A builder of packaging and handling machines needs an AC servo motor for fast positioning axes. The drives sit in a cabinet and close the loop on the motor's angle, which must be known within one turn at switch-on. The motors work indoors at up to 40 °C, starting and reversing all day. On the finished machine the cable may have to leave forward, to either side or to the rear, so the fitter must be able to choose on the spot.

The motor must fit existing plates, couplings and cables:

- Flange 70 mm square, four M5 screws on a 75 mm circle, pilot 60 j6 x 2.5 mm.
- Shaft end 14 k6 x 30 mm, key 5 x 5 x 20 mm, M5 centre thread.
- One cable with an M23 plug: three phases, earth, and one pair carrying 7 to 12 V together with the data.

| Target | Value |
|---|---|
| Volume | 20,000 a year |
| Torque | 2.8 Nm at standstill, 8.95 Nm peak |
| Output | 1,100 W at 4,500 rpm |
| Drive | 400 V; 3 A steady, 9 A peak |
| Rotor inertia | at most 1.1 kg cm² |
| Shaft load, slow | 340 N across its middle, 600 N pushing on its end |
| Shaft load, 4,500 rpm | 195 N across its middle for 20,000 h |
| Winding rise | at most 100 K, on an aluminium plate 250 x 250 x 6 mm |
| Room behind the mounting face, connector in any position | 220 long, 100 wide, 125 mm high |
| Mass | at most 3.3 kg |
| Protection | IP40 |
| Works cost | at most 140 euros |

The designer's answer:

**What the numbers ask for**

At 4,500 rpm (471 rad/s), 1,100 W is 2.33 Nm. Standstill asks for more, 2.8 Nm, and all of that loss is in the copper. There is no fan, so most of the heat has to leave through the flange. The load across the shaft acts 15 mm in front of the flange face, outside both bearings.

**Long and thin, in three rows**

The frame fixes the diameter, so length buys the torque. For a given torque a long, thin rotor also has less inertia than a short, thick one.

I take a 35.5 mm stator bore and a 93 mm stack. The pull on the rotor's surface at 2.8 Nm is then 2.8 / (2π × 0.01775² × 0.093) = 15 kPa. A 62 mm stack would need half as much current again in the same slots. With turns about 0.7 as long, copper loss rises by 1.5² × 0.7, or about 1.6 times, from a smaller body. A 124 mm stack would run cooler, but with the connector turned rearward it would reach 223 mm, past the 220 allowed, and by my estimate weigh about 3.6 kg, past the 3.3.

The rotor carries eight poles in three rows of 31 mm. Twelve slots and eight poles cog 24 times a turn, every 15 degrees. Offsetting the rows by 5 degrees each sets their main cogging against one another.

**Copper on single teeth**

Each tooth carries its own coil. A distributed winding would cross its neighbours at both ends and cost length and copper. Here the end turns rise only 5.8 mm above the stack.

A coil has 56 turns of 0.5 mm wire, and four in series make a phase. At 0.212 m a turn that is 47 m and 4.2 ohms cold, about 6.0 hot. At 2.6 A the copper loses 3 × 2.6² × 6.0 = 122 W. The torque constant must be at least 2.8 / 2.6 = 1.08 Nm/A, so the windings generate at least 1.08 / √3 × 471 = 294 V at full speed. With resistance and inductance I estimate 340 V of the 400 when hot, and some 30 V more while the magnets are cold.

The stator sheet is a closed ring, wound by needle through 2.4 mm slot openings. Separate teeth would pack more wire, but they would need joining and would lose the stiff ring that the housing shrinks onto. At 300 Hz the stator wants 0.35 mm sheet. The rotor's flux is steady, so 0.5 mm does there, with 183 sheets instead of 260.

Aramid paper lines the slots, and a moulded PPS ring covers each end of the stack. Both rings come from one mould; only the rear one receives the 24 terminal pins. A circuit board dropped onto those pins joins the coils, which saves hand wiring and so serves the cost aim. Filled epoxy carries heat from coils to iron.

**Getting the heat out**

The housing and flange are one A380 die casting. An extruded tube with a separate flange would put a joint across the heat's path and add a machined part. At 20,000 a year the casting die pays.

The stack is 63.1 mm across and the bore 63.0. Aluminium outgrows steel by about 10 millionths per kelvin, so some 105 K takes back 0.067 mm. With bore and sheets each 0.01 off, 0.013 mm still grips. A dowel in a groove along the stack sets the angle and backs up the grip. At its tightest the fit stretches the casting by 0.12 / 63, at most 135 MPa. The dowel's hole can triple this locally, past A380's yield of about 160, so before release the bore must be turned clear of the stack's last 15 mm, where the dowel sits; easing the whole fit would lose the grip when hot.

**Holding the magnets**

Twenty-four crowned NdFeB magnets are glued to flats on the core, eight to a row. At 4,500 rpm each 6.2 g magnet pulls outward with 0.0062 × 0.0153 × 471² = 21 N. A glass band 0.25 mm thick catches one whose bond fails, and leaves a 0.5 mm air gap. Two keys locate the packs. Brass plates at the ends give the balancing machine metal to drill without bridging the magnets.

**Two bearings and one push**

The front bearing must pass over the 14 mm shaft end, so its bore is 15 mm. With 121.5 mm between bearings, 195 N on the shaft becomes 234 N at the front. Adding 67 N of preload gives an equivalent load of 0.56 × 234 + 2 × 67 = 265 N. A 6002, good for about 5.6 kN, then lasts (5,600 / 265)³ million turns, or 35,000 h. A thin 15 x 24 bearing of about 2 kN would last 1,600 h.

A bevelled circlip wedges the 6002 against its shoulder without play. The rear 6001 slides against a wave spring, because housing and shaft lengthen differently, by about 0.1 mm when both are 80 K warmer.

A push on the shaft's end tries to slide the shaft through the front inner ring. Apart from the light spring, only the press fit resists. At the least m5 interference, 7 µm, it presses at about 16 MPa on 424 mm², which at a friction of 0.12 holds about 810 N against 600, but only 580 if smoothing takes 2 µm.

The shaft is C45. At peak torque, the 11 mm core left under the keyway sees 16 × 8,950 / (π × 11³) = 34 MPa. With 26 MPa of bending from 340 N, and both doubled for the notch, that makes √(52² + 3 × 68²) = 129 MPa; C45 stands about 250 when reversed all day. The key bears on the hub with 1,280 N over 15 x 2 mm, or 43 MPa.

**Angle over one pair**

An optical encoder resolves more finely, but puts a disc and electronics beside a hot rotor and costs more. I choose a size 15 hollow-shaft resolver rated for 155 °C, which is absolute within a turn. A small board behind it turns its signals into data on the supply pair. It also reads a 150 °C thermistor in the winding.

**A cable that can leave any way**

A bought M23 angled receptacle swivels through 270 degrees: forward, both sides and rear. A fixed outlet would need several versions. It stands on a die-cast rear shield, which also holds the rear bearing, resolver and board.

Three 0.75 mm² phase leads run from a plug on the winding, round the resolver and up the elbow. An earth lead ends on its own M4 screw. A grommet grips the connector's six leads, so that swivelling pulls on no joint. The phase socket stands in a window of the shield, so shield and connector come off without cutting a lead.

**Building and opening it**

The wound, potted stator drops into the heated housing. The front bearing and circlip go in from the flange side. The banded, balanced and magnetised rotor enters from the rear, and its shaft is drawn through the front bearing by the M5 thread. Then come spring, shield, connector, resolver, board and cover. Notches in the board let a key reach the resolver's clamps, to set its zero with the board in place. Two notches in the cover take a blade.

**Check against the brief**

- Standstill torque: to be tested; I estimate 2.9 Nm hot at 2.6 A.
- Peak torque: to be tested; an estimated 9.1 Nm at 9 A leaves little margin, so the teeth's saturation must be worked out.
- Output: to be tested; 340 V of 400 leaves room, less when cold or on a weak supply, whose lowest voltage must be asked of the buyer before the rewinding.
- Inertia: met at about 0.9 kg cm² of 1.1; core and magnets make about 0.75 of it.
- Slow shaft loads: 340 N across is met, with 25 MPa of bending at the front journal. The 600 N push isn't shown: the inner ring needs a stop in front or a tighter fit, and the press fit is to be tested.
- Bearing life: met for fatigue at 35,000 h; grease life at running heat is to be worked out and tested.
- Winding rise: missed on a bright plate by an estimated 7 K, and to be tested. At full speed I estimate 75 K on a dark plate and 92 K on a bright one. Scaled to standstill loss these become about 87 and 107 K. Before release the stack must grow to 105 mm, be rewound for the same voltage and pass the heat test on a bright plate: copper loss falls to (93 / 105)² × 236 / 212 = 0.87 of its present value, and 107 K to about 93, or 133 °C in 40 °C air, under the thermistor's 150. Housing and shaft grow by 12 mm with it, and their fits and assembly have to be worked out again. At 204 mm long the motor still fits the room; an estimated 3.2 kg and 1.0 kg cm² come close to their limits, so both must be measured. The model still has the 93 mm stack and its present winding.
- Room: met at 192 long, 82 wide and 112 mm high, of 220, 100 and 125, at the connector's worst angles.
- Mass: met at an estimated 2.9 kg.
- IP40: met; O-rings close the joints, and the bearing seal's gap is 0.05 mm, where a 1 mm wire must stay out.
- Mating sizes, cable directions and the angle at switch-on: met; flange 70 with holes on 75, pilot 60 j6 x 2.5, shaft end 14 k6 x 30, key 5 x 5 x 20, thread M5.
- Volume: not shown; die casting, stamping and moulding all pay at 20,000 a year, but winding, potting and assembly times have to be worked out.
- Cost: not costed; the 140 euros stay open until parts and work are priced. Die castings, stamped sheets, one end-ring mould, the connection board and the resolver serve it.

Some weak spots remain. The feedback board's parts stand 125 °C, so the drive must cut back at 120; the buyer has yet to confirm that it can. The housing is only 1.6 mm thick behind the flange screws' heads, and its strength there under the axis's jolts must be calculated. The shield's top block stands in line with the two upper flange screws, so a straight key must be shorter than 125 mm. A potted winding can't be repaired.

design.py (build123d, millimetres) builds the pieces and their assembly, and ends with product, the parts list, where each made piece names the folder of its shop programs. Its other words: bodies: what moves as one, the first standing still; joins: how the copies of a body hold; joints: a tree, each at 0 in the pose drawn; holds_by: the pair that keeps a setting, or hand, or load; flexible: thin and springy; cables: drawn only; order: each copy with the way it comes from, and how far; show: about six seconds of the product at work; stands: false if it is held, hung or bolted down; mounted: what a wall, door or bench holds; part_of: the larger machine; in_place: wound, tied or threaded where it sits; yearly: how many are made in a year; spec: the ratings, loads, sizes and flows of such a product; drives: what moves each axis; tools: tool points with their payload; tolerances: datums, sizes and fits that matter, by piece. Part 1 of 2:

FILE: design.py
"""AC servo motor: 70 mm frame, long stack, keyed shaft, one-cable feedback, no brake."""
import functools
import math

from build123d import *


# The motor's pieces have z along the shaft, measured rearward from the flange face, and y up.
# The connector's pieces stand on z = 0, with the mouth toward -y.

# Body
FRAME, BODY_L = 70, 171.8
HALF = FRAME / 2
ROUND_D, FLAT_W = 69, 41  # a round with four flats; the reliefs between them let a key reach the flange bolts
FLANK, EDGE_R, ROOT_R = 1.5, 1.2, 1  # the flats' flanks: draft, edge and root
JOINT_Z = 136.5
STOCK = 0.5  # left on the castings where they are turned
SEAM = 0.3  # the shield's edges are bevelled at both joints

# Flange, IEC 60072: pilot 60 j6, four holes for M5 on a 75 circle
FLANGE_T, FLANGE_D, FLANGE_DRAFT, FLANGE_ROOT = 6.5, 90, 1, 0.6
BOLT_CIRCLE, BOLT_HOLE = 75, 5.8
PILOT_D, PILOT_H, PILOT_EDGE = 60, 2.5, 0.7
RECESS_D, RECESS_FLOOR_D, RECESS_H = 42, 39, 2
SCOOP_R, SCOOP_END, SCOOP_SLOPE = 5, 21, 8  # room for the bolts' heads
BREAK, LEAD_IN = 0.4, 0.6

# Bearings: bore, outside, width, the inner ring's outside, and the balls
FRONT_BEARING, FRONT_Z = (15, 32, 9, 20.5, 4.8), 5  # 6002; it goes in, and comes out, from the flange's side
REAR_BEARING, REAR_Z = (12, 28, 8, 17.1, 4.8), 127  # 6001
BALLS, SEAL_T, SEAL_SUNK = 9, 1, 0.4
FRONT_END = FRONT_Z + FRONT_BEARING[2]
# A bevelled circlip wedges the front bearing against its shoulder, and takes up 0.17 of tolerance
BORE_RING_T, BORE_RING_D, BORE_RING_W, BEVEL = 1.2, 33.5, 3, 15
BORE_GROOVE_D, BORE_GROOVE_W, BORE_RING_TURN = 34.2, 1.4, 100
BORE_RING_GAP = 5.5  # between its lugs, so that pliers can close it to pass the bore
RING_Z = FRONT_Z - BORE_RING_T
SHAFT_RING_Z = REAR_Z + REAR_BEARING[2]
SHAFT_RING_T, SHAFT_GROOVE_D, SHAFT_GROOVE_W = 1, 11.5, 1.1  # DIN 471 12 x 1
# A wave spring of flat wire, whose turns lie nested, preloads both bearings
SPRING_GAP, SPRING_FREE, SPRING_D, SPRING_DRAWN = 2, 3.2, (22.5, 27.5), 2.6
SPRING_TURNS, SPRING_WIRE = 3, 0.25
SPRING_T = SPRING_TURNS * SPRING_WIRE
CREEP_GROOVE_H = 1.25  # a greased O-ring in each seat keeps the outer ring from creeping when the aluminium is hot

# Inside the housing
BOSS_D, BOSS_BORE, BOSS_END, POCKET_Z = 39, 28, 16.5, 3.5
CORE_D = (60, 62.4)  # the cored bore at its floor and its mouth
RIBS, RIB_T, RIB_END = 8, 3, 14
END_TURN_D, REGISTER_D, REGISTER_L = 61.8, 63.5, 7  # the end turns' bore clears the stub of the end ring's gate
RELIEF_W, RELIEF_H = 0.9, 0.2  # so that the first sheet lies flat on the shoulder

# Stator: 12 slots
STACK_Z, STACK_L = 25.5, 93  # each stack is pressed to its height within 0.3, with a sheet more or less
STACK_END = STACK_Z + STACK_L
SHEET_T, SHEETS = 0.35, 260  # a stacking factor of 0.98; the rest is bonding varnish
SHEET_PITCH = (STACK_L - SHEET_T) / (SHEETS - 1)
PUNCH_R = 0.25
STATOR_D, STATOR_BORE = 63, 35.5
SHRINK = 0.1  # bore and sheets each within 0.01; when the thermistor trips, the housing has given up 0.067, and the least fit holds 70 Nm
TEETH, FIRST_TOOTH = 12, 240
TOOTH_PITCH = 360 / TEETH
TOOTH_W, TIP_R, YOKE_R, SLOT_GAP, SLOT_R = 5, 19.1, 27.9, 2.4, 0.7
PEGS, PEG_R, PEG_D, PEG_L, PEG_HOLE = 4, 28.4, 1.76, 3, 1.7
# A dowel in the housing's underside runs in a groove along the stack: it clocks the stator, and keys it
DOWEL_D, DOWEL_L, DOWEL_HOLE, DOWEL_PROUD, DOWEL_Z = 3, 4, 2.97, 1, STACK_END - 6
NOTCH_ANGLE, NOTCH_W, NOTCH_DEEP = 270 - FIRST_TOOTH, 3.1, 1.2
LINER_T, LINER_LIP, LINER_PROUD = 0.25, 1.4, 1
CAP_D, CAP_WALL_H, CAP_H, CAP_FLOOR, CAP_EDGE, CAP_DRAFT = 60.6, 5.5, 7.5, 2, 1, 0.75
CAP_CHEEK = (1.1, 7.8)  # thickness and width
TURNS, WIRE_D = 56, 0.5
COIL_R, COIL_GAP = (19.8, 27.2), 0.75  # two gaps make the winding needle's lane
# The needle wraps each end of a coil round a terminal pin, whose knurled foot stands on its hole's floor; the connection ring drops onto the pins
TERMINAL_AT, TERMINAL_D, TERMINAL_L, TERMINAL_SUNK, TERMINAL_GRIP, WRAP_L = (29.05, 2.5), 1, 7, 2.5, 0.01, 1.2
POTTING_D, POTTING_Z, POTTING_END = (59.4, 62.6), STACK_Z - 8, STACK_END + 11  # front and rear; the resin covers the solder joints, 1.5 short of the shield
BOARD_T = 1.6
CONNECTION_Z, CONNECTION_D, TERMINAL_HOLE = STACK_END + CAP_H, (37, 61), 1.2
PHASE_AT, PHASE_PITCH, PHASE_HOLE = (24.1, FIRST_TOOTH - TOOTH_PITCH / 2), 4.2, 1.2  # the phase socket, between the last tooth and the first
# A triple PTC: one bead lies on an end turn of each phase
BEAD_TEETH, BEAD_R, BEAD_D, BEAD_ARC, BEAD_LINK_D = (1, 2, 3), 24.5, 2.2, 12, 1.2
THERMISTOR_AT, THERMISTOR_D, THERMISTOR_HOLE = (BEAD_R, 315), 2, 2.4  # its leads' sleeve

# Rotor: 8 poles, north and south in turn, in three rows
POLES, ROWS, SKEW = 8, 3, 5
ROW_L = STACK_L / ROWS
CORE_SHEET_T, CORE_SHEETS = 0.5, 183  # the core's flux is steady, so its sheets are thicker than the stator's
CORE_SHEET_PITCH = (STACK_L - CORE_SHEET_T) / (CORE_SHEETS - 1)
MAGNET_SEAT, BOND_LINE = 14, 0.1
CORE_FLAT = MAGNET_SEAT - BOND_LINE
# Keys and keyways stand in opposite pairs, so the rotor is balanced by its shape; each pack goes on by another pair, which offsets its row
KEY_SIDES, KEYWAYS = (0, 180), (45 + SKEW, 0, 135 - SKEW)
MAGNET_W, MAGNET_T, MAGNET_EDGE, MAGNET_GAP = 11.2, 3, 1.1, 0.1
BAND_T = 0.25  # leaves an air gap of 0.5
PLATE_D, PLATE_BORE, PLATE_T = 29, 17, 3
PLATE_FIT = 0.05  # H7/x6, shrunk on; 0.01 of the least fit is left at 130 C
SEAT_D = PLATE_BORE + PLATE_FIT
CORE_BORE = SEAT_D + 0.03  # room for the adhesive

# Shaft end, IEC 60072: 14 k6 x 30, key DIN 6885 A 5 x 5 x 20, centre hole DIN 332 D M5
SHAFT_D, SHAFT_L, SHAFT_CHAMFER = 14, 30, 0.8
KEY_W, KEY_L, KEY_SUNK, KEY_Z = 5, 20, 3, -15
KEY_GRIP = 0.02  # the keyways are P9
CENTRE_THREAD, CENTRE_TAP, CENTRE_DRILL, CENTRE_CONE = 5, 12.5, 17, 8.1
# The shaft inside
JOURNAL_FIT = 0.01  # the front one is m5, and holds the shaft against a push on its end
COLLAR_D, SHOULDER_D, STUB_D = 19.5, 15, 9.5
COLLAR_END, SEAT_END = STACK_Z - PLATE_T, STACK_END + PLATE_T + 1.5
ROTOR_KEY_W, ROTOR_KEY_L, ROTOR_KEY_SUNK = 3, 90, 1.8  # key steel DIN 6880
STUB_KEY_W, STUB_KEY_L, STUB_KEY_SUNK = 2, 8, 1.2  # DIN 6885 A 2 x 2 x 8; it clocks the resolver's rotor to the magnets
STUB_THREAD, STUB_TAP, STUB_DRILL, STUB_CONE = 4, 9, 12, 5.5

# Rear shield
BLOCK_W, SIDE_W, BLOCK_Z, BLOCK_EDGE = 56, 28, JOINT_Z + 0.3, 1
EAR_T, HEAD_ROOM, HEAD_POCKET_L = 2.5, 3.1, 14
BODY_SCREW, BODY_SCREW_L, BODY_SCREW_HOLE, BODY_TAP, BODY_DRILL = (32, 17), 10, 3.4, 8.5, 10.5  # M3
COVER_T, COVER_EDGE = 2.5, 0.6  # the cover's thickness and edge
COVER_Z = BODY_L - COVER_T
PRY_W, PRY_H, PRY_DEEP = 6, 1, 2.5  # two notches for a blade, to lift the cover off its O-ring
# Inside the shield
FIT = 0.04  # comes off each spigot
SPIGOT_L, SPIGOT_BORE = 5.5, 57
CORD, CORD_GROOVE_W, CORD_GROOVE_H = 1.5, 2, 1.2  # the O-rings are squeezed by a fifth
WEB_Z, WEB_END, WEB_HOLE = 137, 140, 22
HUB_D, SPRING_Z = 34, SHAFT_RING_Z + SPRING_GAP
ROOM_D = (59.8, 61.2)  # the feedback's room at its floor and its mouth
COVER_SEAT_D, COVER_SPIGOT_L, COVER_SPIGOT_BORE = 62, 5, 56
CEILING_Y, CEILING_DRAFT, CEILING_END = 26.5, 0.8, COVER_Z - COVER_SPIGOT_L - STOCK
WINDOW_GAP = 0.7  # round the phase socket, where it stands through the web
LEAD_WAY_AT, LEAD_WAY_D = (24.2, 320), 6.6  # the thermistor's plug passes the web here
WIRE_WAY_D = 17
CORNER_CORE, CORNER_CORE_D, CORNER_CORE_Z = (22.3, 29.3), 7, 140
COVER_SCREW, COVER_SCREW_L, COVER_TAP, COVER_DRILL = (16, 31), 8, 6.5, 8.5
COVER_HOLE, COVER_SINK = 2.9, 5.6

# Feedback
RESOLVER_D, RESOLVER_L, RESOLVER_FLANGE, RESOLVER_NECK = 36.8, 16, 4, 33.5  # size 15
RESOLVER_ROTOR_D, RESOLVER_BORE, RESOLVER_GAP = 20, 9.525, 0.4
RESOLVER_SEAT_D, SEAT_BOSS_D = 36.85, 41
CLAMP_Z, RESOLVER_END = WEB_END + RESOLVER_FLANGE, WEB_END + RESOLVER_L
HEEL_H, HEEL_X = 0.4, 1.6  # a clamp stands on its heel, so its toe always presses the resolver's flange
SEAT_Z = CLAMP_Z - HEEL_H
STUB_END = RESOLVER_END - 0.5
CLAMP_R, CLAMP_ANGLES, CLAMP_D, CLAMP_T, CLAMP_BOSS_D = 21.5, (60, 180, 300), 9, 1.6, 6.4
EARTH_AT, EARTH_Z, EARTH_BOSS_D, LUG_T, LUG_L, LUG_TURN = (24, 350), 146.5, 8, 0.8, 13, 110
POST_R, POST_ANGLES, POST_D, POST_TAP, POST_DRILL = 26.5, (30, 150, 270), 6, 5.5, 7.5
BOARD_Z, BOARD_D, BOARD_FLAT, BOARD_HOLE, BOARD_SCREW_HOLE = 158, 59.4, 19.5, 11, 2.7
KEY_NOTCH = 4  # lets a key reach each clamp, to set the resolver's zero with the board in place
# Top-entry sockets of the SH pattern: pins, place and turn; the leads come from a socket's +y side
SOCKETS = {"Line": (2, (-12.5, 6), 0), "Resolver": (6, (10, -5.8), 240), "Thermistor": (3, (5.5, -15), 270)}
# A socket's thickness and height, how deep its plug goes in, and how far this stands out
SIGNAL_SOCKET, PHASE_SOCKET, PHASE_SOCKET_W = (2.9, 4.25, 3, 2), (4.8, 12.8, 8, 6), 13.6
PLUG_WALL, PLUG_GRIP = 0.6, 0.04
LOOP_R = 2.6  # the feedback's leads arch over the board, with slack to lift each plug out past the shield's rim

# Connector: M23 angled receptacle on a 25.7 flange with four M3 on a 28 circle
SWIVEL_Z, SWIVEL_RANGE = 151, (-90, 180)
BASE_W, BASE_H, BASE_SQUARE_H, BASE_EAR, BASE_CIRCLE, BASE_SCOOP = 25.7, 14.6, 12, 3.2, 28, 6.2
BASE_STEP = 0.3
BASE_TAP, BASE_DRILL = 5.6, 6.6
BASE_SEAL_D, NECK_D, NECK_BORE, NECK_Z = 19, 19, 16, 4
ELBOW_H, ELBOW_D, RISER_D, HEEL_Y, HEEL_Z, MITRE_H = 28, 24.6, 23, 12.8, 17.5, 26.5
COLLAR_Y, COLLAR_L, ELBOW_COLLAR_D = -21, 4.5, 27.4
MOUTH_Y, BARREL_D, THREAD_D, THREAD_L, SHELL_BORE = -39.5, 23.6, 23, 4.5, 20.4
INSERT_L, INSERT_DEEP, INSERT_WALL = 26, 9, 0.9
PIN_R, POWER_ANGLES, SIGNAL_ANGLES, PIN_SUNK = 6.1, (60, 0, -60), (120, 162, 198, 240), 0.8
SHROUD = 6  # each crimp ends so deep in its own chamber: 7.6 of creepage to the shell
PIN_END = MOUTH_Y + INSERT_L - SHROUD
BOND_T, BOND_L, BOND_Z = 0.5, 4, 12  # the earth pin's contact to the shell
PHASE_WIRE, SIGNAL_WIRE = 1.6, 0.8
# The grommet grips each lead, so that swivelling pulls on no joint
GROMMET_D, GROMMET_T, GROMMET_GRIP = 16.3, 2.5, 0.1
LEAD_BOW = 2.5  # the leads bow toward the heel, which is their slack for the swivel
PHASE_LANES, EARTH_LANE, LINE_LANES = ((2.8, 3.2), (4.6, 0), (2.8, -3.2)), (-1, -1), ((-2, 4.5), (-4, 3.5))

PITCH = {2.5: 0.45, 3: 0.5, 4: 0.7, 5: 0.8}
UP, DOWN = (Align.CENTER, Align.CENTER, Align.MIN), (Align.CENTER, Align.CENTER, Align.MAX)


def tan(angle):
    return math.tan(math.radians(angle))


def polar(r, angle):
    return r * math.cos(math.radians(angle)), r * math.sin(math.radians(angle))


def corners(x, y):
    return [(x, y), (-x, y), (-x, -y), (x, -y)]


def on_four_corners(shape):
    pair = [shape, shape.mirror(Plane.YZ)]
    return pair + [s.mirror(Plane.XZ) for s in pair]


def rounded(points):
    """A polygon; a third number on a point is that corner's radius."""
    with BuildSketch() as sk:
        Polygon(*[p[:2] for p in points], align=None)
        for p in points:
            if len(p) == 3:
                fillet(sk.vertices().sort_by_distance((p[0], p[1], 0))[0], p[2])
    return sk.sketch


def turned(points, mode=Mode.ADD):
    """Revolves a profile of (radius, z) about the z axis."""
    return revolve(Plane.XZ * rounded(points), Axis.Z, mode=mode)


def tapped(thread, tap, drill):
    """A blind tapped hole, from z = 0 toward -z, with its drill's point."""
    core = (thread - PITCH[thread]) / 2
    with BuildPart() as hole:
        turned([(0, 0), (thread / 2, 0), (thread / 2, -tap), (core, -tap), (core, -drill), (0, -drill - core * tan(20))])
    return hole.part


BOLTS = [polar(BOLT_CIRCLE / 2, 45 + 90 * k) for k in range(4)]
BASE_SCREWS = [polar(BASE_CIRCLE / 2, 45 + 90 * k) for k in range(4)]
CLAMPS = [polar(CLAMP_R, a) for a in CLAMP_ANGLES]
POSTS = [polar(POST_R, a) for a in POST_ANGLES]
EARTH = polar(*EARTH_AT)
TOOTH_ANGLES = [FIRST_TOOTH + TOOTH_PITCH * k for k in range(TEETH)]
TERMINALS = [[polar(math.hypot(*TERMINAL_AT), a + side * math.degrees(math.atan2(*TERMINAL_AT[::-1]))) for side in (-1, 1)] for a in TOOTH_ANGLES]
PHASE_PLACE = Location((*polar(*PHASE_AT), CONNECTION_Z + BOARD_T), (0, 0, PHASE_AT[1] - 90))
PHASE_PINS = [tuple((PHASE_PLACE * Location((k * PHASE_PITCH, 0, 0))).position)[:2] for k in (-1, 0, 1)]  # U, V, W
DOWEL_PLACE = Plane((0, DOWEL_PROUD - STATOR_D / 2, DOWEL_Z), z_dir=(0, -1, 0)).location


# ---------------------------------------------------------------- Castings

def outline(top, side, bottom):
    """The body's section: the round, and flats of these widths."""
    with BuildSketch() as sk:
        Circle(ROUND_D / 2)
        for width, turn in ((top, 0), (side, 90), (bottom, 180), (side, 270)):
            foot = width / 2 + (HALF - 10) * tan(FLANK) * (width < BLOCK_W)
            Polygon((-foot, 10), (foot, 10), (width / 2, HALF), (-width / 2, HALF), align=None, rotation=turn)
        fillet([v for v in sk.vertices() if max(abs(v.X), abs(v.Y)) > HALF - 0.01], EDGE_R)
        fillet([v for v in sk.vertices() if abs(math.hypot(v.X, v.Y) - ROUND_D / 2) < 0.01 and min(abs(v.X), abs(v.Y)) > 1], ROOT_R)
    return sk.sketch


def scoops(points, start, end):
    """Four pockets for screw heads, open to the side, each with a sloping rear wall."""
    with BuildPart() as pocket:
        extrude(Plane.XY.offset(start) * rounded(points), end - start + 5)
        split(bisect_by=Plane((points[0][0], 0, end), z_dir=(-tan(SCOOP_SLOPE), 0, 1)), keep=Keep.BOTTOM)
    return on_four_corners(pocket.part)


def cast_spigot(d, face, end):
    """A spigot as cast, from the axis over its rounded root to its end, as (radius, z)."""
    r = d / 2 + STOCK
    return [(0, face + STOCK), (r + 1.5, face + STOCK), (r + 1.5, face), (r + STOCK, face, 0.8), (r, end)]


@functools.cache
def housing_casting():
    inner = BOLTS[0][0] - SCOOP_R
    reliefs = scoops([(inner, inner, SCOOP_R), (FRAME, inner), (FRAME, FRAME), (inner, FRAME)], 0, SCOOP_END)
    front, seat, bore = -PILOT_H - STOCK, FRONT_BEARING[1] / 2 - STOCK, BOSS_BORE / 2 - STOCK
    with BuildPart() as flange:
        with BuildSketch(Plane.XZ):
            Polygon((-HALF, -STOCK), (HALF, -STOCK), (HALF, FLANGE_T), (0, FLANGE_T + HALF * tan(FLANGE_DRAFT)), (-HALF, FLANGE_T), align=None)
        extrude(amount=HALF, both=True)
        Cylinder(FLANGE_D / 2 + STOCK, 4 * FLANGE_T, mode=Mode.INTERSECT)
        turned([*cast_spigot(PILOT_D, -STOCK, front), (0, front)])
    with BuildPart() as rib:
        with BuildSketch(Plane.XY.offset(POCKET_Z - 1)):
            with Locations(((BOSS_D + CORE_D[0]) / 4, 0)):
                Rectangle((CORE_D[0] - BOSS_D) / 2 + 4, RIB_T)
        extrude(amount=RIB_END - POCKET_Z + 1, taper=2.8)
    with BuildPart() as casting:
        extrude(outline(FLAT_W, FLAT_W, FLAT_W), JOINT_Z + STOCK)
        add(reliefs, mode=Mode.SUBTRACT)
        add(flange.part)
        behind_flange = casting.edges().filter_by_position(Axis.Z, FLANGE_T, FLANGE_T + 0.5)
        fillet([e for e in behind_flange if max(abs((e @ 0.5).X), abs((e @ 0.5).Y)) < HALF - 2 and math.hypot((e @ 0.5).X, (e @ 0.5).Y) < BOLT_CIRCLE / 2 + 2], FLANGE_ROOT)
        # The core from the rear leaves the bearing's boss standing in a ribbed pocket
        turned([(0, BOSS_END), (BOSS_D / 2, BOSS_END, 0.8), (BOSS_D / 2 + 0.7, POCKET_Z, 1.5),
                (CORE_D[0] / 2, POCKET_Z, 1.5), (CORE_D[1] / 2, JOINT_Z + STOCK), (0, JOINT_Z + STOCK)], Mode.SUBTRACT)
        with PolarLocations(0, RIBS):
            add(rib.part)
        # The core from the front: the recess and the bearing's seat
        turned([(0, front), (RECESS_D / 2 - STOCK, front), (RECESS_FLOOR_D / 2 - STOCK, front + RECESS_H, 0.8), (seat, front + RECESS_H, 0.8), (seat - 0.45, FRONT_END - STOCK, 0.6),
                (bore, FRONT_END - STOCK, 0.6), (bore - 0.2, BOSS_END), (0, BOSS_END)], Mode.SUBTRACT)
    return casting.part


def creep_groove(bearing, z):
    """The O-ring's groove in the middle of a bearing's seat, as (radius, z)."""
    seat, middle = bearing[1] / 2, z + bearing[2] / 2
    return [(r, middle + side * CORD_GROOVE_W / 2) for r, side in ((seat, -1), (seat + CREEP_GROOVE_H, -1), (seat + CREEP_GROOVE_H, 1), (seat, 1))]


def bevel(r):
    """The z of the circlip's bevel, and of its groove's flank, at this radius."""
    return RING_Z + (r - FRONT_BEARING[1] / 2) * tan(BEVEL)


def make_housing():
    casting, screw_hole = housing_casting(), tapped(3, BODY_TAP, BODY_DRILL)
    pilot, corner, seat, groove = PILOT_D / 2, FLANGE_D / 2, FRONT_BEARING[1] / 2, BORE_GROOVE_D / 2
    floor, bore, register = RECESS_H - PILOT_H, STATOR_D / 2, JOINT_Z - REGISTER_L
    with BuildPart() as housing:
        add(casting)
        # From the rear, in one chucking: room for the end turns, the stator's bore and shoulder, the shield's register and the joint face
        turned([(0, BOSS_END), (END_TURN_D / 2, BOSS_END), (END_TURN_D / 2, STACK_Z), (bore + RELIEF_H, STACK_Z),
                (bore + RELIEF_H, STACK_Z + RELIEF_W), (bore, STACK_Z + RELIEF_W), (bore, register - 1), (REGISTER_D / 2, register),
                (REGISTER_D / 2, JOINT_Z - 1), (REGISTER_D / 2 + BREAK, JOINT_Z), (FRAME, JOINT_Z), (FRAME, BODY_L), (0, BODY_L)], Mode.SUBTRACT)
        # From the front, held in the stator's bore: pilot, flange face, corners, recess, and the bearing's seat with its two grooves
        turned([(0, -FLANGE_T), (FRAME, -FLANGE_T), (FRAME, 2 * FLANGE_T), (corner, 2 * FLANGE_T), (corner, LEAD_IN), (corner - LEAD_IN, 0), (pilot, 0),
                (pilot, PILOT_EDGE - PILOT_H), (pilot - PILOT_EDGE, -PILOT_H), (RECESS_D / 2, -PILOT_H), (RECESS_FLOOR_D / 2, floor),
                (seat + BREAK, floor), (seat, floor + BREAK), (seat, RING_Z), (groove, bevel(groove)), (groove, RING_Z + BORE_GROOVE_W), (seat, RING_Z + BORE_GROOVE_W),
                *creep_groove(FRONT_BEARING, FRONT_Z), (seat, FRONT_END), (BOSS_BORE / 2, FRONT_END), (BOSS_BORE / 2, BOSS_END), (0, BOSS_END)], Mode.SUBTRACT)
        with Locations(DOWEL_PLACE):
            Cylinder(DOWEL_HOLE / 2, 2 * DOWEL_L, align=UP, mode=Mode.SUBTRACT)
            with Locations((0, 0, HALF - bore + DOWEL_PROUD)):
                Cone(DOWEL_HOLE / 2, DOWEL_HOLE / 2 + BREAK, BREAK, align=DOWN, mode=Mode.SUBTRACT)
        with Locations(*BOLTS):
            Cylinder(BOLT_HOLE / 2, FLANGE_T + 1, align=UP, mode=Mode.SUBTRACT)
            Cone(BOLT_HOLE / 2 + BREAK, BOLT_HOLE / 2, BREAK, align=UP, mode=Mode.SUBTRACT)
        with Locations(*[(x, y, JOINT_Z) for x, y in corners(*BODY_SCREW)]):
            add(screw_hole, mode=Mode.SUBTRACT)
    return housing.part


@functools.cache
def shield_casting():
    x, y = BODY_SCREW
    face, rear, spigot_end = JOINT_Z - STOCK, COVER_Z + STOCK, JOINT_Z - SPIGOT_L - STOCK
    pockets = scoops([(x - HEAD_ROOM, SIDE_W / 2 + 6 * tan(FLANK), 2), (HALF, SIDE_W / 2), (HALF, y + HEAD_ROOM + 0.5), (x - HEAD_ROOM, y + HEAD_ROOM, 2)],
                     JOINT_Z + EAR_T, JOINT_Z + EAR_T + HEAD_POCKET_L)
    seat, bearing, hole = RESOLVER_SEAT_D / 2 - STOCK, REAR_BEARING[1] / 2 - STOCK, WEB_HOLE / 2 - STOCK
    with BuildPart() as room:
        # The core from the rear, with the resolver's seat in its end
        turned([(0, WEB_END + STOCK), (seat - 0.35, WEB_END + STOCK, 0.8), (seat, SEAT_Z), (SEAT_BOSS_D / 2, SEAT_Z), (SEAT_BOSS_D / 2 + 0.35, WEB_END, 0.8),
                (ROOM_D[0] / 2, WEB_END, 1), (ROOM_D[1] / 2, rear), (0, rear)])
        for places, d, top in ((CLAMPS, CLAMP_BOSS_D, SEAT_Z), ([EARTH], EARTH_BOSS_D, EARTH_Z)):
            with Locations(*[(*p, WEB_END) for p in places]):
                Cone(d / 2 + 0.35, d / 2, top - WEB_END, align=UP, mode=Mode.SUBTRACT)
        with BuildSketch(Plane.XY.offset(BOARD_Z)):
            with PolarLocations(POST_R + POST_D / 2, len(POST_ANGLES), POST_ANGLES[0]):
                SlotCenterToCenter(POST_D, POST_D)
        extrude(amount=WEB_END - BOARD_Z - 1, taper=-2, mode=Mode.SUBTRACT)
        # A flat ceiling gives the connector's screws their depth
        with BuildSketch(Plane.YZ):
            Polygon((CEILING_Y - CEILING_DRAFT, WEB_END - 1), (HALF, WEB_END - 1), (HALF, CEILING_END), (CEILING_Y, CEILING_END), align=None)
        extrude(amount=HALF, both=True, mode=Mode.SUBTRACT)
    with BuildPart() as block:
        extrude(Plane.XY.offset(BLOCK_Z) * outline(BLOCK_W, SIDE_W, FLAT_W), rear - BLOCK_Z)
        fillet(block.edges().group_by(Axis.Z)[0], BLOCK_EDGE)
        chamfer(block.edges().group_by(Axis.Z)[-1], STOCK + SEAM)
    with BuildPart() as ears:
        extrude(Plane.XY.offset(face) * outline(FLAT_W, FLAT_W, FLAT_W), EAR_T + STOCK)
        chamfer(ears.edges().group_by(Axis.Z)[0], STOCK + SEAM)
    with BuildPart() as casting:
        add([block.part, ears.part])
        add(pockets, mode=Mode.SUBTRACT)
        # In front: the spigot, and the hub round the rear bearing
        turned([*cast_spigot(REGISTER_D, face, spigot_end), (HUB_D / 2 + 2, spigot_end), (HUB_D / 2 + 2, REAR_Z), (0, REAR_Z)])
        turned([(SPIGOT_BORE / 2, REAR_Z), (SPIGOT_BORE / 2, spigot_end), (SPIGOT_BORE / 2 - 0.45, WEB_Z, 1), (HUB_D / 2 + 0.5, WEB_Z, 1), (HUB_D / 2, REAR_Z)], Mode.SUBTRACT)
        turned([(0, REAR_Z), (bearing, REAR_Z), (bearing - 0.5, SPRING_Z - STOCK, 0.8), (hole, SPRING_Z - STOCK, 0.6), (hole - 0.25, WEB_END + STOCK), (0, WEB_END + STOCK)], Mode.SUBTRACT)
        add(room.part, mode=Mode.SUBTRACT)
        with BuildSketch(Plane.XY.offset(WEB_END + 1)):
            with Locations(Location(polar(*PHASE_AT), PHASE_AT[1])):
                RectangleRounded(PHASE_SOCKET[0] + 2 * WINDOW_GAP, PHASE_SOCKET_W + 2 * WINDOW_GAP, 1.2)
            with Locations(polar(*LEAD_WAY_AT)):
                Circle(LEAD_WAY_D / 2)
        extrude(amount=BLOCK_Z - WEB_END - 1, taper=3, mode=Mode.SUBTRACT)
        with Locations(*[(side * CORNER_CORE[0], CORNER_CORE[1], rear) for side in (1, -1)]):
            Cone(CORNER_CORE_D / 2 - 0.9, CORNER_CORE_D / 2, rear - CORNER_CORE_Z, align=DOWN, mode=Mode.SUBTRACT)
        with Locations(Plane((0, HALF, SWIVEL_Z), z_dir=(0, 1, 0))):
            Cone(WIRE_WAY_D / 2 - 0.6, WIRE_WAY_D / 2, HALF - CEILING_Y + 2, align=DOWN, mode=Mode.SUBTRACT)
    return casting.part


def spigot(d, root, length):
    """A spigot's outside from its root to its lead-in, as (radius, z), with the O-ring's groove in the middle."""
    r, middle = (d - FIT) / 2, root - length / 2
    floor = d / 2 - CORD_GROOVE_H
    return [(r, root), (r, middle + CORD_GROOVE_W / 2), (floor, middle + CORD_GROOVE_W / 2), (floor, middle - CORD_GROOVE_W / 2),
            (r, middle - CORD_GROOVE_W / 2), (r, root - length + BREAK), (r - BREAK, root - length)]


def make_rear_shield():
    casting = shield_casting()
    cover_hole, post_hole, base_hole = tapped(2.5, COVER_TAP, COVER_DRILL), tapped(2.5, POST_TAP, POST_DRILL), tapped(3, BASE_TAP, BASE_DRILL)
    bearing, seat, cover, end = REAR_BEARING[1] / 2, RESOLVER_SEAT_D / 2, COVER_SEAT_D / 2, JOINT_Z - SPIGOT_L
    with BuildPart() as shield:
        add(casting)
        # From the front, in one chucking: joint face, spigot and the rear bearing's seat
        turned([(FRAME, JOINT_Z), *spigot(REGISTER_D, JOINT_Z, SPIGOT_L), (SPIGOT_BORE / 2 - 1, end), (SPIGOT_BORE / 2 - 1, REAR_Z), (FRAME, REAR_Z)], Mode.SUBTRACT)
        turned([(0, REAR_Z), (bearing + LEAD_IN, REAR_Z), (bearing, REAR_Z + LEAD_IN), *creep_groove(REAR_BEARING, REAR_Z),
                (bearing, SPRING_Z), (WEB_HOLE / 2, SPRING_Z), (WEB_HOLE / 2, WEB_END),
                # From the rear: the resolver's seat
                (seat, WEB_END), (seat, SEAT_Z - BREAK), (seat + BREAK, SEAT_Z), (0, SEAT_Z)], Mode.SUBTRACT)
        turned([(0, CEILING_END), (cover, CEILING_END), (cover, COVER_Z - 1), (cover + BREAK, COVER_Z),
                (FRAME, COVER_Z), (FRAME, BODY_L), (0, BODY_L)], Mode.SUBTRACT)
        with Locations(*[(x, y, JOINT_Z) for x, y in corners(*BODY_SCREW)]):
            Cylinder(BODY_SCREW_HOLE / 2, EAR_T, align=UP, mode=Mode.SUBTRACT)
        for places, thread, top in ((CLAMPS, 2.5, SEAT_Z), ([EARTH], 4, EARTH_Z)):
            with Locations(*[(*p, top) for p in places]):
                Cylinder(thread / 2, top - WEB_Z + 1, align=DOWN, mode=Mode.SUBTRACT)
        with Locations(*[(*p, BOARD_Z) for p in POSTS]):
            add(post_hole, mode=Mode.SUBTRACT)
        with Locations(*[(*p, COVER_Z) for p in corners(*COVER_SCREW)]):
            add(cover_hole, mode=Mode.SUBTRACT)
        with Locations(*[Plane((x, HALF, SWIVEL_Z + z), z_dir=(0, 1, 0)) for x, z in BASE_SCREWS]):
            add(base_hole, mode=Mode.SUBTRACT)
    return shield.part


@functools.cache
def cover_casting():
    face, end = COVER_Z - STOCK, COVER_Z - COVER_SPIGOT_L
    with BuildPart() as notch:
        for z, draft in ((face, 0), (COVER_Z + PRY_H, 0.15)):
            with BuildSketch(Plane.XY.offset(z)):
                RectangleRounded(PRY_W - 2 * draft, 2 * (PRY_DEEP - draft), 1 - draft)
        loft(ruled=True)
    with BuildPart() as casting:
        extrude(Plane.XY.offset(face) * outline(BLOCK_W, SIDE_W, FLAT_W), BODY_L - face)
        fillet(casting.edges().group_by(Axis.Z)[-1], COVER_EDGE)
        turned([*cast_spigot(COVER_SEAT_D, face, end), (0, end)])
        turned([(0, end), (COVER_SPIGOT_BORE / 2, end), (COVER_SPIGOT_BORE / 2 - 0.5, COVER_Z, 1), (0, COVER_Z)], Mode.SUBTRACT)
        with Locations((0, HALF), (0, -HALF)):
            add(notch.part, mode=Mode.SUBTRACT)
    return casting.part


def make_rear_cover():
    casting, end = cover_casting(), COVER_Z - COVER_SPIGOT_L
    with BuildPart() as cover:
        add(casting)
        turned([(FRAME, COVER_Z), *spigot(COVER_SEAT_D, COVER_Z, COVER_SPIGOT_L), (0, end), (0, end - 1), (FRAME, end - 1)], Mode.SUBTRACT)
        with Locations(*[(*p, BODY_L) for p in corners(*COVER_SCREW)]):
            CounterSinkHole(COVER_HOLE / 2, COVER_SINK / 2, COVER_T, 90)
    return cover.part


# ---------------------------------------------------------------- Stator

def about_slot(points):
    """Both sides of a slot that lies along +x, from (along, across) points of the tooth before it."""
    half = math.radians(TOOTH_PITCH / 2)
    side = [(r * math.cos(half) + t * math.sin(half), t * math.cos(half) - r * math.sin(half), *rest) for r, t, *rest in points]
    return side + [(x, -y, *rest) for x, y, *rest in side[::-1] if abs(y) > 1e-6]


def slot_middle(r, off=0):
    """How far across the tooth the slot's middle line is at r, less off."""
    return r * tan(TOOTH_PITCH / 2) - off / math.cos(math.radians(TOOTH_PITCH / 2))


def slot_outline():
    inside = STATOR_BORE / 2 - 2
    return about_slot([(inside, slot_middle(inside, SLOT_GAP / 2), PUNCH_R), (TIP_R, slot_middle(TIP_R, SLOT_GAP / 2), PUNCH_R), (TIP_R, TOOTH_W / 2, SLOT_R),
                       (YOKE_R, TOOTH_W / 2, SLOT_R), (YOKE_R, slot_middle(YOKE_R), SLOT_R)])


def stator_notch():
    floor, side = STATOR_D / 2 - NOTCH_DEEP, NOTCH_W / 2
    return [(floor, -side, PUNCH_R), (floor + 2, -side, PUNCH_R), (floor + 2, side, PUNCH_R), (floor, side, PUNCH_R)]


def make_stator_lamination():
    slot, notch = rounded(slot_outline()), rounded(stator_notch())
    with BuildPart() as sheet:
        with BuildSketch():
            Circle((STATOR_D + SHRINK) / 2)
            Circle(STATOR_BORE / 2, mode=Mode.SUBTRACT)
            with PolarLocations(0, TEETH, TOOTH_PITCH / 2):
                add(slot, mode=Mode.SUBTRACT)
            with PolarLocations(PEG_R, PEGS):
                Circle(PEG_HOLE / 2, mode=Mode.SUBTRACT)
            add(notch, rotation=NOTCH_ANGLE, mode=Mode.SUBTRACT)
        extrude(amount=SHEET_T)
    return sheet.part


def liner_line(inset):
    lip, tip, side, yoke, r = TOOTH_W / 2 + LINER_LIP, TIP_R + inset, TOOTH_W / 2 + inset, YOKE_R - inset, SLOT_R - inset
    return about_slot([(tip, lip), (tip, side, r), (yoke, side, r), (yoke, slot_middle(yoke), r)])


@functools.cache
def make_slot_liner():
    """Folded paper: it is pushed in pinched together, and springs open against the slot."""
    with BuildPart() as liner:
        extrude(Plane.XY.offset(-LINER_PROUD) * rounded(liner_line(0) + liner_line(LINER_T)[::-1]), STACK_L + 2 * LINER_PROUD, dir=(0, 0, 1))
    return liner.part


@functools.cache
def make_tooth_insulator():
    """One end ring for all twelve teeth; the front one's terminal holes stay empty."""
    with BuildPart() as saddle:
        # The wire is wound over it, between its cheek and the ring's wall
        with Locations(((TIP_R + YOKE_R) / 2, 0)):
            Box(YOKE_R - TIP_R + 1, TOOTH_W, CAP_FLOOR, align=UP)
        fillet(saddle.edges().filter_by(Axis.X).group_by(Axis.Z)[-1], CAP_EDGE)
        with BuildSketch():
            with Locations((TIP_R - CAP_CHEEK[0] / 2, 0)):
                Rectangle(*CAP_CHEEK)
        extrude(amount=CAP_H, taper=CAP_DRAFT)
    with BuildPart() as peg:
        turned([(0, 0), (PEG_D / 2, 0), (PEG_D / 2, LEAD_IN - PEG_L), (PEG_D / 2 - 0.25, -PEG_L), (0, -PEG_L)])
    with BuildPart() as cap:
        Cone(CAP_D / 2, CAP_D / 2 - CAP_WALL_H * tan(CAP_DRAFT), CAP_WALL_H, align=UP)
        with BuildSketch():
            RegularPolygon(YOKE_R, TEETH, major_radius=False, rotation=TOOTH_PITCH / 2)
        extrude(amount=CAP_WALL_H, taper=-CAP_DRAFT, mode=Mode.SUBTRACT)
        with PolarLocations(0, TEETH):
            add(saddle.part)
        with PolarLocations(PEG_R, PEGS):
            add(peg.part)
        with PolarLocations(0, TEETH):
            with Locations(*[(TERMINAL_AT[0], side * TERMINAL_AT[1], CAP_WALL_H) for side in (-1, 1)]):
                Cylinder((TERMINAL_D - TERMINAL_GRIP) / 2, TERMINAL_SUNK, align=DOWN, mode=Mode.SUBTRACT)
    return cap.part


def coil_build(r):
    """How thick the turns lie at this radius."""
    return slot_middle(r, COIL_GAP) - TOOTH_W / 2 - LINER_T


@functools.cache
def make_coil():
    """The room that the turns fill, with their two ends; the single turns are not drawn"""
    window, bend = (TOOTH_W + 2 * LINER_T, STACK_L + 2 * CAP_FLOOR), CAP_FLOOR - LINER_PROUD
    x, y = TERMINAL_AT
    wrap = STACK_L + (CAP_WALL_H + CAP_H) / 2
    with BuildPart() as coil:
        for r in COIL_R:
            build = coil_build(r)
            with BuildSketch(Plane.YZ.offset(r)):
                with Locations((0, STACK_L / 2)):
                    RectangleRounded(window[0] + 2 * build, window[1] + 2 * build, bend + build)
        loft(ruled=True)
        with BuildSketch(Plane.YZ):
            with Locations((0, STACK_L / 2)):
                RectangleRounded(*window, bend)
        extrude(amount=YOKE_R, mode=Mode.SUBTRACT)
        for side in (-1, 1):
            with Locations(Plane((x - TERMINAL_D / 2, side * y, wrap), z_dir=(2, 0, 1))):
                Cylinder(WIRE_D / 2, 4.5, align=DOWN)
            with Locations((x, side * y, wrap)):
                Cylinder(TERMINAL_D / 2 + WIRE_D, WRAP_L)
                Cylinder(TERMINAL_D / 2, WRAP_L, mode=Mode.SUBTRACT)
    return coil.part


def on_teeth(z, turn=0):
    return [Location((0, 0, z), (0, 0, a + turn)) for a in TOOTH_ANGLES]


FLIPPED = Location((0, 0, 0), (180, 0, 0))
CAP_PLACES = [on_teeth(STACK_Z)[0] * FLIPPED, on_teeth(STACK_END)[0]]
LINER_PLACES = on_teeth(STACK_Z, TOOTH_PITCH / 2)
TERMINAL_PLACES = [Location((*p, STACK_END + CAP_WALL_H - TERMINAL_SUNK)) for pair in TERMINALS for p in pair]


def make_dowel(d, length):
    with BuildPart() as dowel:
        Cylinder(d / 2, length, align=UP)
        chamfer(dowel.edges().filter_by(GeomType.CIRCLE), d / 10)
    return dowel.part


@functools.cache
def make_thermistor():
    """Three beads in series, each tied onto an end turn, and the sleeve in which their two leads leave the resin."""
    angles = [TOOTH_ANGLES[k] for k in BEAD_TEETH]
    z = STACK_END + CAP_FLOOR + coil_build(BEAD_R) + BEAD_D / 2 / math.cos(math.radians(TOOTH_PITCH / 2)) + 0.02
    with BuildPart() as sensor:
        for d, start, arc in ((BEAD_LINK_D, angles[0], angles[-1] - angles[0]), *((BEAD_D, a - BEAD_ARC / 2, BEAD_ARC) for a in angles)):
            with BuildSketch(Plane.XZ.rotated((0, 0, start))):
                with Locations((BEAD_R, z)):
                    Circle(d / 2)
            revolve(axis=Axis.Z, revolution_arc=arc)
        with Locations((*polar(*THERMISTOR_AT), z - BEAD_D / 2)):
            Cylinder(THERMISTOR_D / 2, POTTING_END - z + BEAD_D / 2, align=UP)
    return sensor.part


def make_potting():
    """The resin fills what the winding leaves, between the mandrel and the potting mould."""
    slot, cap, coil, liner, sensor = rounded(slot_outline()), make_tooth_insulator(), make_coil(), make_slot_liner(), make_thermistor()
    ring = make_ring(*CONNECTION_D, BOARD_T)
    with BuildPart() as resin:
        for d, start, end in zip(POTTING_D, (POTTING_Z, STACK_END), (STACK_Z, POTTING_END)):
            with Locations((0, 0, start)):
                Cylinder(d / 2, end - start, align=UP)
        # The mould shuts on the front end ring's wall
        with Locations((0, 0, STACK_Z)):
            Cylinder(CAP_D / 2, CAP_WALL_H, align=DOWN, mode=Mode.SUBTRACT)
            Cylinder(YOKE_R / math.cos(math.pi / TEETH) + LINER_T, CAP_WALL_H, align=DOWN)
        add(Location((0, 0, CONNECTION_Z)) * ring, mode=Mode.SUBTRACT)
        with Locations(PHASE_PLACE):
            Box(PHASE_SOCKET_W, *PHASE_SOCKET[:2], align=UP, mode=Mode.SUBTRACT)
        add([p * s for s in [extrude(slot, STACK_L, dir=(0, 0, 1), mode=Mode.PRIVATE)] for p in LINER_PLACES])
        Cylinder(STATOR_BORE / 2, 2 * BODY_L, mode=Mode.SUBTRACT)
        add([p * liner for p in LINER_PLACES], mode=Mode.SUBTRACT)
        add([p * cap for p in CAP_PLACES], mode=Mode.SUBTRACT)
        with Locations(*TERMINAL_PLACES):
            Cylinder(TERMINAL_D / 2, TERMINAL_L, align=UP, mode=Mode.SUBTRACT)
        add([p * coil for p in on_teeth(STACK_Z)], mode=Mode.SUBTRACT)
        add(sensor, mode=Mode.SUBTRACT)
    return resin.part


def make_connection_ring():
    with BuildPart() as ring:
        with BuildSketch():
            Circle(CONNECTION_D[1] / 2)
            Circle(CONNECTION_D[0] / 2, mode=Mode.SUBTRACT)
            for places, d in (([p for pair in TERMINALS for p in pair], TERMINAL_HOLE), (PHASE_PINS, PHASE_HOLE), ([polar(*THERMISTOR_AT)], THERMISTOR_HOLE)):
                with Locations(*places):
                    Circle(d / 2, mode=Mode.SUBTRACT)
        extrude(amount=BOARD_T)
    return ring.part


# ---------------------------------------------------------------- Rotor

def shaft_profile():
    """The shaft's outside from the front end to the rear, as (radius, z)."""
    end, front, rear = SHAFT_D / 2, (FRONT_BEARING[0] + JOURNAL_FIT) / 2, (REAR_BEARING[0] + JOURNAL_FIT) / 2
    collar, seat, shoulder, stub = COLLAR_D / 2, SEAT_D / 2, SHOULDER_D / 2, STUB_D / 2
    return [(end - SHAFT_CHAMFER, -SHAFT_L), (end, SHAFT_CHAMFER - SHAFT_L), (end, 0), (front - 0.3, 0), (front, 0.3), (front, FRONT_END),
            (collar - 0.3, FRONT_END), (collar, FRONT_END + 0.3), (collar, COLLAR_END - 0.3), (collar - 0.3, COLLAR_END), (seat, COLLAR_END),
            (seat, SEAT_END - 1), (seat - 0.3, SEAT_END), (shoulder, SEAT_END), (shoulder, REAR_Z), (rear, REAR_Z),
            (rear, WEB_END - 0.3), (rear - 0.3, WEB_END), (stub, WEB_END), (stub, STUB_END - BREAK), (stub - BREAK, STUB_END)]


def keyway(width, length, floor, middle):
    with BuildPart() as slot:
        with BuildSketch(Plane((0, floor, middle), x_dir=(0, 0, 1), z_dir=(0, 1, 0))):
            SlotOverall(length, width)
        extrude(amount=width)
    return slot.part


KEY_SEAT = (KEY_W - KEY_GRIP, KEY_L, SHAFT_D / 2 - KEY_SUNK, KEY_Z)
ROTOR_KEY_SEAT = (ROTOR_KEY_W - KEY_GRIP, ROTOR_KEY_L, SEAT_D / 2 - ROTOR_KEY_SUNK, STACK_Z + STACK_L / 2)
STUB_KEY_SEAT = (STUB_KEY_W - KEY_GRIP, STUB_KEY_L, STUB_D / 2 - STUB_KEY_SUNK, WEB_END + RESOLVER_L / 2)


def make_shaft():
    keyways = [keyway(*KEY_SEAT), keyway(*STUB_KEY_SEAT), *(keyway(*ROTOR_KEY_SEAT).rotate(Axis.Z, side) for side in KEY_SIDES)]
    centre, stub = tapped(CENTRE_THREAD, CENTRE_TAP, CENTRE_DRILL), tapped(STUB_THREAD, STUB_TAP, STUB_DRILL)
    with BuildPart() as shaft:
        turned([(0, -SHAFT_L), *shaft_profile(), (0, STUB_END)])
        turned([(SHAFT_GROOVE_D / 2, SHAFT_RING_Z), (COLLAR_D, SHAFT_RING_Z), (COLLAR_D, SHAFT_RING_Z + SHAFT_GROOVE_W), (SHAFT_GROOVE_D / 2, SHAFT_RING_Z + SHAFT_GROOVE_W)], Mode.SUBTRACT)
        add(keyways, mode=Mode.SUBTRACT)
        for place, hole, cone in ((Location((0, 0, -SHAFT_L)) * FLIPPED, centre, CENTRE_CONE), (Location((0, 0, STUB_END)), stub, STUB_CONE)):
            with Locations(place):
                add(hole, mode=Mode.SUBTRACT)
                Cone(0, cone / 2, cone / 2 / tan(30), align=DOWN, mode=Mode.SUBTRACT)
    return shaft.part


def make_key(width, length):
    with BuildPart() as key:
        with BuildSketch():
            SlotOverall(length, width)
        extrude(amount=width)
        chamfer(key.edges().group_by(Axis.Z)[-1] + key.edges().group_by(Axis.Z)[0], width / 20)
    return key.part


def rotor_outline(flat=CORE_FLAT):
    """A flat for each magnet."""
    return [(*polar(flat / math.cos(math.pi / POLES), (k + 0.5) * 360 / POLES), 2 * PUNCH_R) for k in range(POLES)]


def rotor_keyway():
    start, top, side = CORE_BORE / 2 - 2, CORE_BORE / 2 + ROTOR_KEY_W - ROTOR_KEY_SUNK + 0.2, ROTOR_KEY_W / 2 + 0.03
    return [(start, -side, PUNCH_R), (top, -side, PUNCH_R), (top, side, PUNCH_R), (start, side, PUNCH_R)]


def make_rotor_lamination():
    flats, notch = rounded(rotor_outline()), rounded(rotor_keyway())
    with BuildPart() as sheet:
        with BuildSketch():
            add(flats)
            Circle(CORE_BORE / 2, mode=Mode.SUBTRACT)
            for a in KEYWAYS:
                with PolarLocations(0, len(KEY_SIDES), a):
                    add(notch, mode=Mode.SUBTRACT)
        extrude(amount=CORE_SHEET_T)
    return sheet.part


def make_magnet_adhesive():
    """The bond line between one pack of sheets and its row of magnets."""
    outside, core = rounded(rotor_outline(MAGNET_SEAT)), rounded(rotor_outline())
    with BuildPart() as film:
        with BuildSketch(Plane.XY.offset(MAGNET_GAP / 2)):
            add(outside)
            add(core, mode=Mode.SUBTRACT)
        extrude(amount=ROW_L - MAGNET_GAP, dir=(0, 0, 1))
    return film.part


def make_magnet():
    edge, half = MAGNET_SEAT + MAGNET_EDGE, MAGNET_W / 2
    with BuildPart() as magnet:
        with BuildSketch(Plane.XY.offset(MAGNET_GAP / 2)):
            with BuildLine():
                Polyline((edge, -half), (MAGNET_SEAT, -half), (MAGNET_SEAT, half), (edge, half))
                ThreePointArc((edge, half), (MAGNET_SEAT + MAGNET_T, 0), (edge, -half))
            make_face()
        extrude(amount=ROW_L - MAGNET_GAP, dir=(0, 0, 1))
    return magnet.part


def make_ring(bore, outside, length, edge=0):
    with BuildPart() as ring:
        Cylinder(outside / 2, length, align=UP)
        Hole(bore / 2)
        if edge:
            chamfer(ring.edges().filter_by(GeomType.CIRCLE), edge)
    return ring.part


def make_magnet_band():
    crown = 2 * (MAGNET_SEAT + MAGNET_T)
    return make_ring(crown, crown + 2 * BAND_T, STACK_L)


def make_balance_plate():
    """The balancing machine drills its face: each hole of 3 takes 2 g mm, and there is room for 10 g mm in any direction."""
    with BuildPart() as plate:
        Cylinder(PLATE_D / 2, PLATE_T, align=UP)
        with Locations((0, 0, PLATE_T)):
            CounterSinkHole(PLATE_BORE / 2, PLATE_BORE / 2 + BREAK, counter_sink_angle=90)
    return plate.part


# ---------------------------------------------------------------- Bought parts

def make_inner_ring(bore, outside, width, shoulder, ball):
    """With the balls and their cage as one solid"""
    pitch = (bore + outside) / 4
    blank, cage = make_ring(bore, shoulder, width, 0.3), make_ring(2 * pitch - ball / 3, 2 * pitch + ball / 3, ball / 5)
    with BuildPart() as ring:
        add(blank)
        with Locations((0, 0, width / 2)):
            Torus(pitch, ball / 2 - 0.1, mode=Mode.SUBTRACT)
            with PolarLocations(pitch, BALLS):
                Sphere(ball / 2)
        with Locations((0, 0, width / 2 - ball / 10)):
            add(cage)
    return ring.part


def make_outer_ring(bore, outside, width, shoulder, ball):
    blank = make_ring(bore + outside - shoulder, outside, width, 0.3)
    with BuildPart() as ring:
        add(blank)
        with Locations((0, 0, width / 2)):
            Torus((bore + outside) / 4, ball / 2 + 0.02, mode=Mode.SUBTRACT)
    return ring.part


def make_bearing_seal(bore, outside, width, shoulder, ball):
    return make_ring(shoulder + 0.1, bore + outside - shoulder, SEAL_T)


def make_retaining_ring(groove, width, thickness, lug, hole, gap=1):
    """DIN 472 for a bore; with a negative width, DIN 471 for a shaft."""
    r, way = groove / 2, math.copysign(1, width)
    eye = r - way * lug / 2
    turn = math.degrees((lug + gap) / 2 / eye)
    with BuildPart() as ring:
        with BuildSketch():
            Circle(max(r, r - width))
            Circle(min(r, r - width), mode=Mode.SUBTRACT)
            with Locations((0, r)):
                Rectangle(2 * polar(r, 90 - turn)[0], r, mode=Mode.SUBTRACT)
            for side in (-1, 1):
                with Locations(polar(eye - way * 0.05, 90 + side * turn)):
                    Circle(lug / 2)
                    Circle(hole / 2, mode=Mode.SUBTRACT)
        extrude(amount=thickness)
    return ring.part


def make_bore_retaining_ring():
    """It springs outward, so its bevel is drawn a little into the groove's flank."""
    blank, r = make_retaining_ring(BORE_RING_D, BORE_RING_W, BORE_RING_T, 5, 2, BORE_RING_GAP), FRONT_BEARING[1] / 2 + 0.4
    with BuildPart() as ring:
        add(blank)
        turned([(r, 0), (r + 2, 0), (r + 2, 2 * tan(BEVEL))], Mode.SUBTRACT)
    return ring.part

def make_wave_spring():
    """Three waves, drawn a little into what they press; the nested turns as one solid"""
    rise = (SPRING_DRAWN - SPRING_T) / 2
    rims = [Edge.make_spline([Vector(*polar(d / 2, a), rise * math.cos(math.radians(3 * a)) - SPRING_T / 2) for a in range(0, 360, 10)], periodic=True) for d in SPRING_D]
    with BuildPart() as spring:
        add(Solid.extrude(Face.make_surface_from_curves(*rims), (0, 0, SPRING_T)))
    return spring.part


def make_o_ring(bore):
    with BuildPart() as ring:
        Torus((bore + CORD) / 2, CORD / 2)
    return ring.part


def make_resolver_stator():
    bore, r, neck = RESOLVER_ROTOR_D / 2 + RESOLVER_GAP, RESOLVER_D / 2, RESOLVER_NECK / 2
    with BuildPart() as stator:
        turned([(bore + 2, 0), (r - 0.5, 0), (r, 0.5), (r, RESOLVER_FLANGE), (neck, RESOLVER_FLANGE), (neck, RESOLVER_FLANGE + 2.5), (r, RESOLVER_FLANGE + 2.5),
                (r, RESOLVER_L), (r - 1.5, RESOLVER_L), (r - 1.5, RESOLVER_L - 1), (bore, RESOLVER_L - 1), (bore, 1), (bore + 2, 1)])
    return stator.part


def make_resolver_rotor():
    bore, r, hub = RESOLVER_BORE / 2, RESOLVER_ROTOR_D / 2, RESOLVER_BORE / 2 + 2
    with BuildPart() as rotor:
        turned([(bore, BREAK), (bore + BREAK, 0), (hub, 0), (hub, 1), (r, 1, 1), (r, RESOLVER_L - 1, 1), (hub, RESOLVER_L - 1), (hub, RESOLVER_L), (bore, RESOLVER_L)])
        Box(STUB_KEY_W + 0.03, bore + STUB_KEY_W - STUB_KEY_SUNK + 0.1, RESOLVER_L, align=(Align.CENTER, Align.MIN, Align.MIN), mode=Mode.SUBTRACT)
    return rotor.part


def make_resolver_clamp():
    with BuildPart() as clamp:
        with Locations((0, 0, -HEEL_H)):
            Cylinder(CLAMP_D / 2, HEEL_H + CLAMP_T, align=UP)
        with Locations((HEEL_X, 0)):
            Box(CLAMP_D, 2 * CLAMP_D, HEEL_H, align=(Align.MAX, Align.CENTER, Align.MAX), mode=Mode.SUBTRACT)
        Hole(BOARD_SCREW_HOLE / 2)
    return clamp.part


def make_earth_lug():
    with BuildPart() as lug:
        with BuildSketch():
            Circle(4)
            Rectangle(LUG_L - 4, 3, align=(Align.MIN, Align.CENTER))
            Circle(2.15, mode=Mode.SUBTRACT)
        extrude(amount=LUG_T)
        with BuildSketch(Plane((LUG_L, 0, 1.7), z_dir=(-1, 0, 0))):
            Circle(1.7)
            Circle(PHASE_WIRE / 2 + 0.05, mode=Mode.SUBTRACT)
        extrude(amount=6)
    return lug.part


def make_feedback_board():
    with BuildPart() as board:
        with BuildSketch():
            Circle(BOARD_D / 2)
            RegularPolygon(BOARD_FLAT, 3, major_radius=False, rotation=POST_ANGLES[0], mode=Mode.INTERSECT)
            Circle(BOARD_HOLE / 2, mode=Mode.SUBTRACT)
            with Locations(*POSTS):
                Circle(BOARD_SCREW_HOLE / 2, mode=Mode.SUBTRACT)
            with Locations(*CLAMPS):
                Circle(KEY_NOTCH / 2, mode=Mode.SUBTRACT)
        extrude(amount=BOARD_T)
    return board.part


def make_plug(width, thick, height, deep, proud):
    """It goes down into a socket that stands on z = 0; the rib keys it."""
    with BuildPart() as plug:
        with Locations((0, 0, height)):
            Box(width, thick, proud, align=UP)
            Box(width - 2 * PLUG_WALL, thick - 2 * PLUG_WALL, deep, align=DOWN)
        chamfer(plug.edges().group_by(Axis.Z)[0], 0.3)
        with Locations((0, thick / 2 - PLUG_WALL, height)):
            Box(1, PLUG_WALL, deep - 0.3, align=DOWN)
    return plug.part


def make_socket(width, thick, height, deep, proud):
    plug = make_plug(width - PLUG_GRIP, thick, height, deep, proud)
    with BuildPart() as socket:
        Box(width, thick, height, align=UP)
        add(plug, mode=Mode.SUBTRACT)
    return socket.part


def socket_size(name):
    return SOCKETS[name][0] + 2, *SIGNAL_SOCKET


def socket_place(name):
    pins, place, turn = SOCKETS[name]
    return Location((*place, BOARD_Z + BOARD_T), (0, 0, turn))


def make_connector_base():
    r = BASE_W / 2 - BASE_STEP - 0.2
    with BuildPart() as base:
        with BuildSketch():
            RectangleRounded(BASE_W, BASE_W, 2)
        extrude(amount=BASE_EAR)
        with BuildSketch():
            RectangleRounded(BASE_W - 2 * BASE_STEP, BASE_W - 2 * BASE_STEP, 2)
        extrude(amount=BASE_H)
        turned([(0, 0), (BASE_W, 0), (r + 7, BASE_SQUARE_H - 4), (r, BASE_SQUARE_H), (r, BASE_H, 0.6), (0, BASE_H)], Mode.INTERSECT)
        with BuildSketch(Plane.XY.offset(BASE_EAR)):
            with PolarLocations(BASE_CIRCLE / 2 + BASE_SCOOP / 2, 4, 45):
                SlotCenterToCenter(BASE_SCOOP, BASE_SCOOP)
        extrude(amount=BASE_H, mode=Mode.SUBTRACT)
        with Locations(*BASE_SCREWS):
            Hole(1.6)
        turned([(0, 0), (NECK_BORE / 2, 0), (NECK_BORE / 2, NECK_Z), (NECK_D / 2 + 0.03, NECK_Z), (NECK_D / 2 + 0.03, BASE_H), (0, BASE_H)], Mode.SUBTRACT)
        with BuildSketch():
            Circle(BASE_SEAL_D / 2 + CORD_GROOVE_W)
            Circle(BASE_SEAL_D / 2, mode=Mode.SUBTRACT)
        extrude(amount=CORD_GROOVE_H, mode=Mode.SUBTRACT)
    return base.part


def make_lead_grommet():
    with BuildPart() as grommet:
        Cylinder(GROMMET_D / 2, GROMMET_T, align=UP)
        chamfer(grommet.edges().sort_by(Axis.Z)[-1], BREAK)
        for lanes, d in (((*PHASE_LANES, EARTH_LANE), PHASE_WIRE), (LINE_LANES, SIGNAL_WIRE)):
            with Locations(*lanes):
                Hole((d - GROMMET_GRIP) / 2)
    return grommet.part


ALONG_BARREL = Plane((0, 0, ELBOW_H), x_dir=(1, 0, 0), z_dir=(0, 1, 0))  # its z is the connector's y
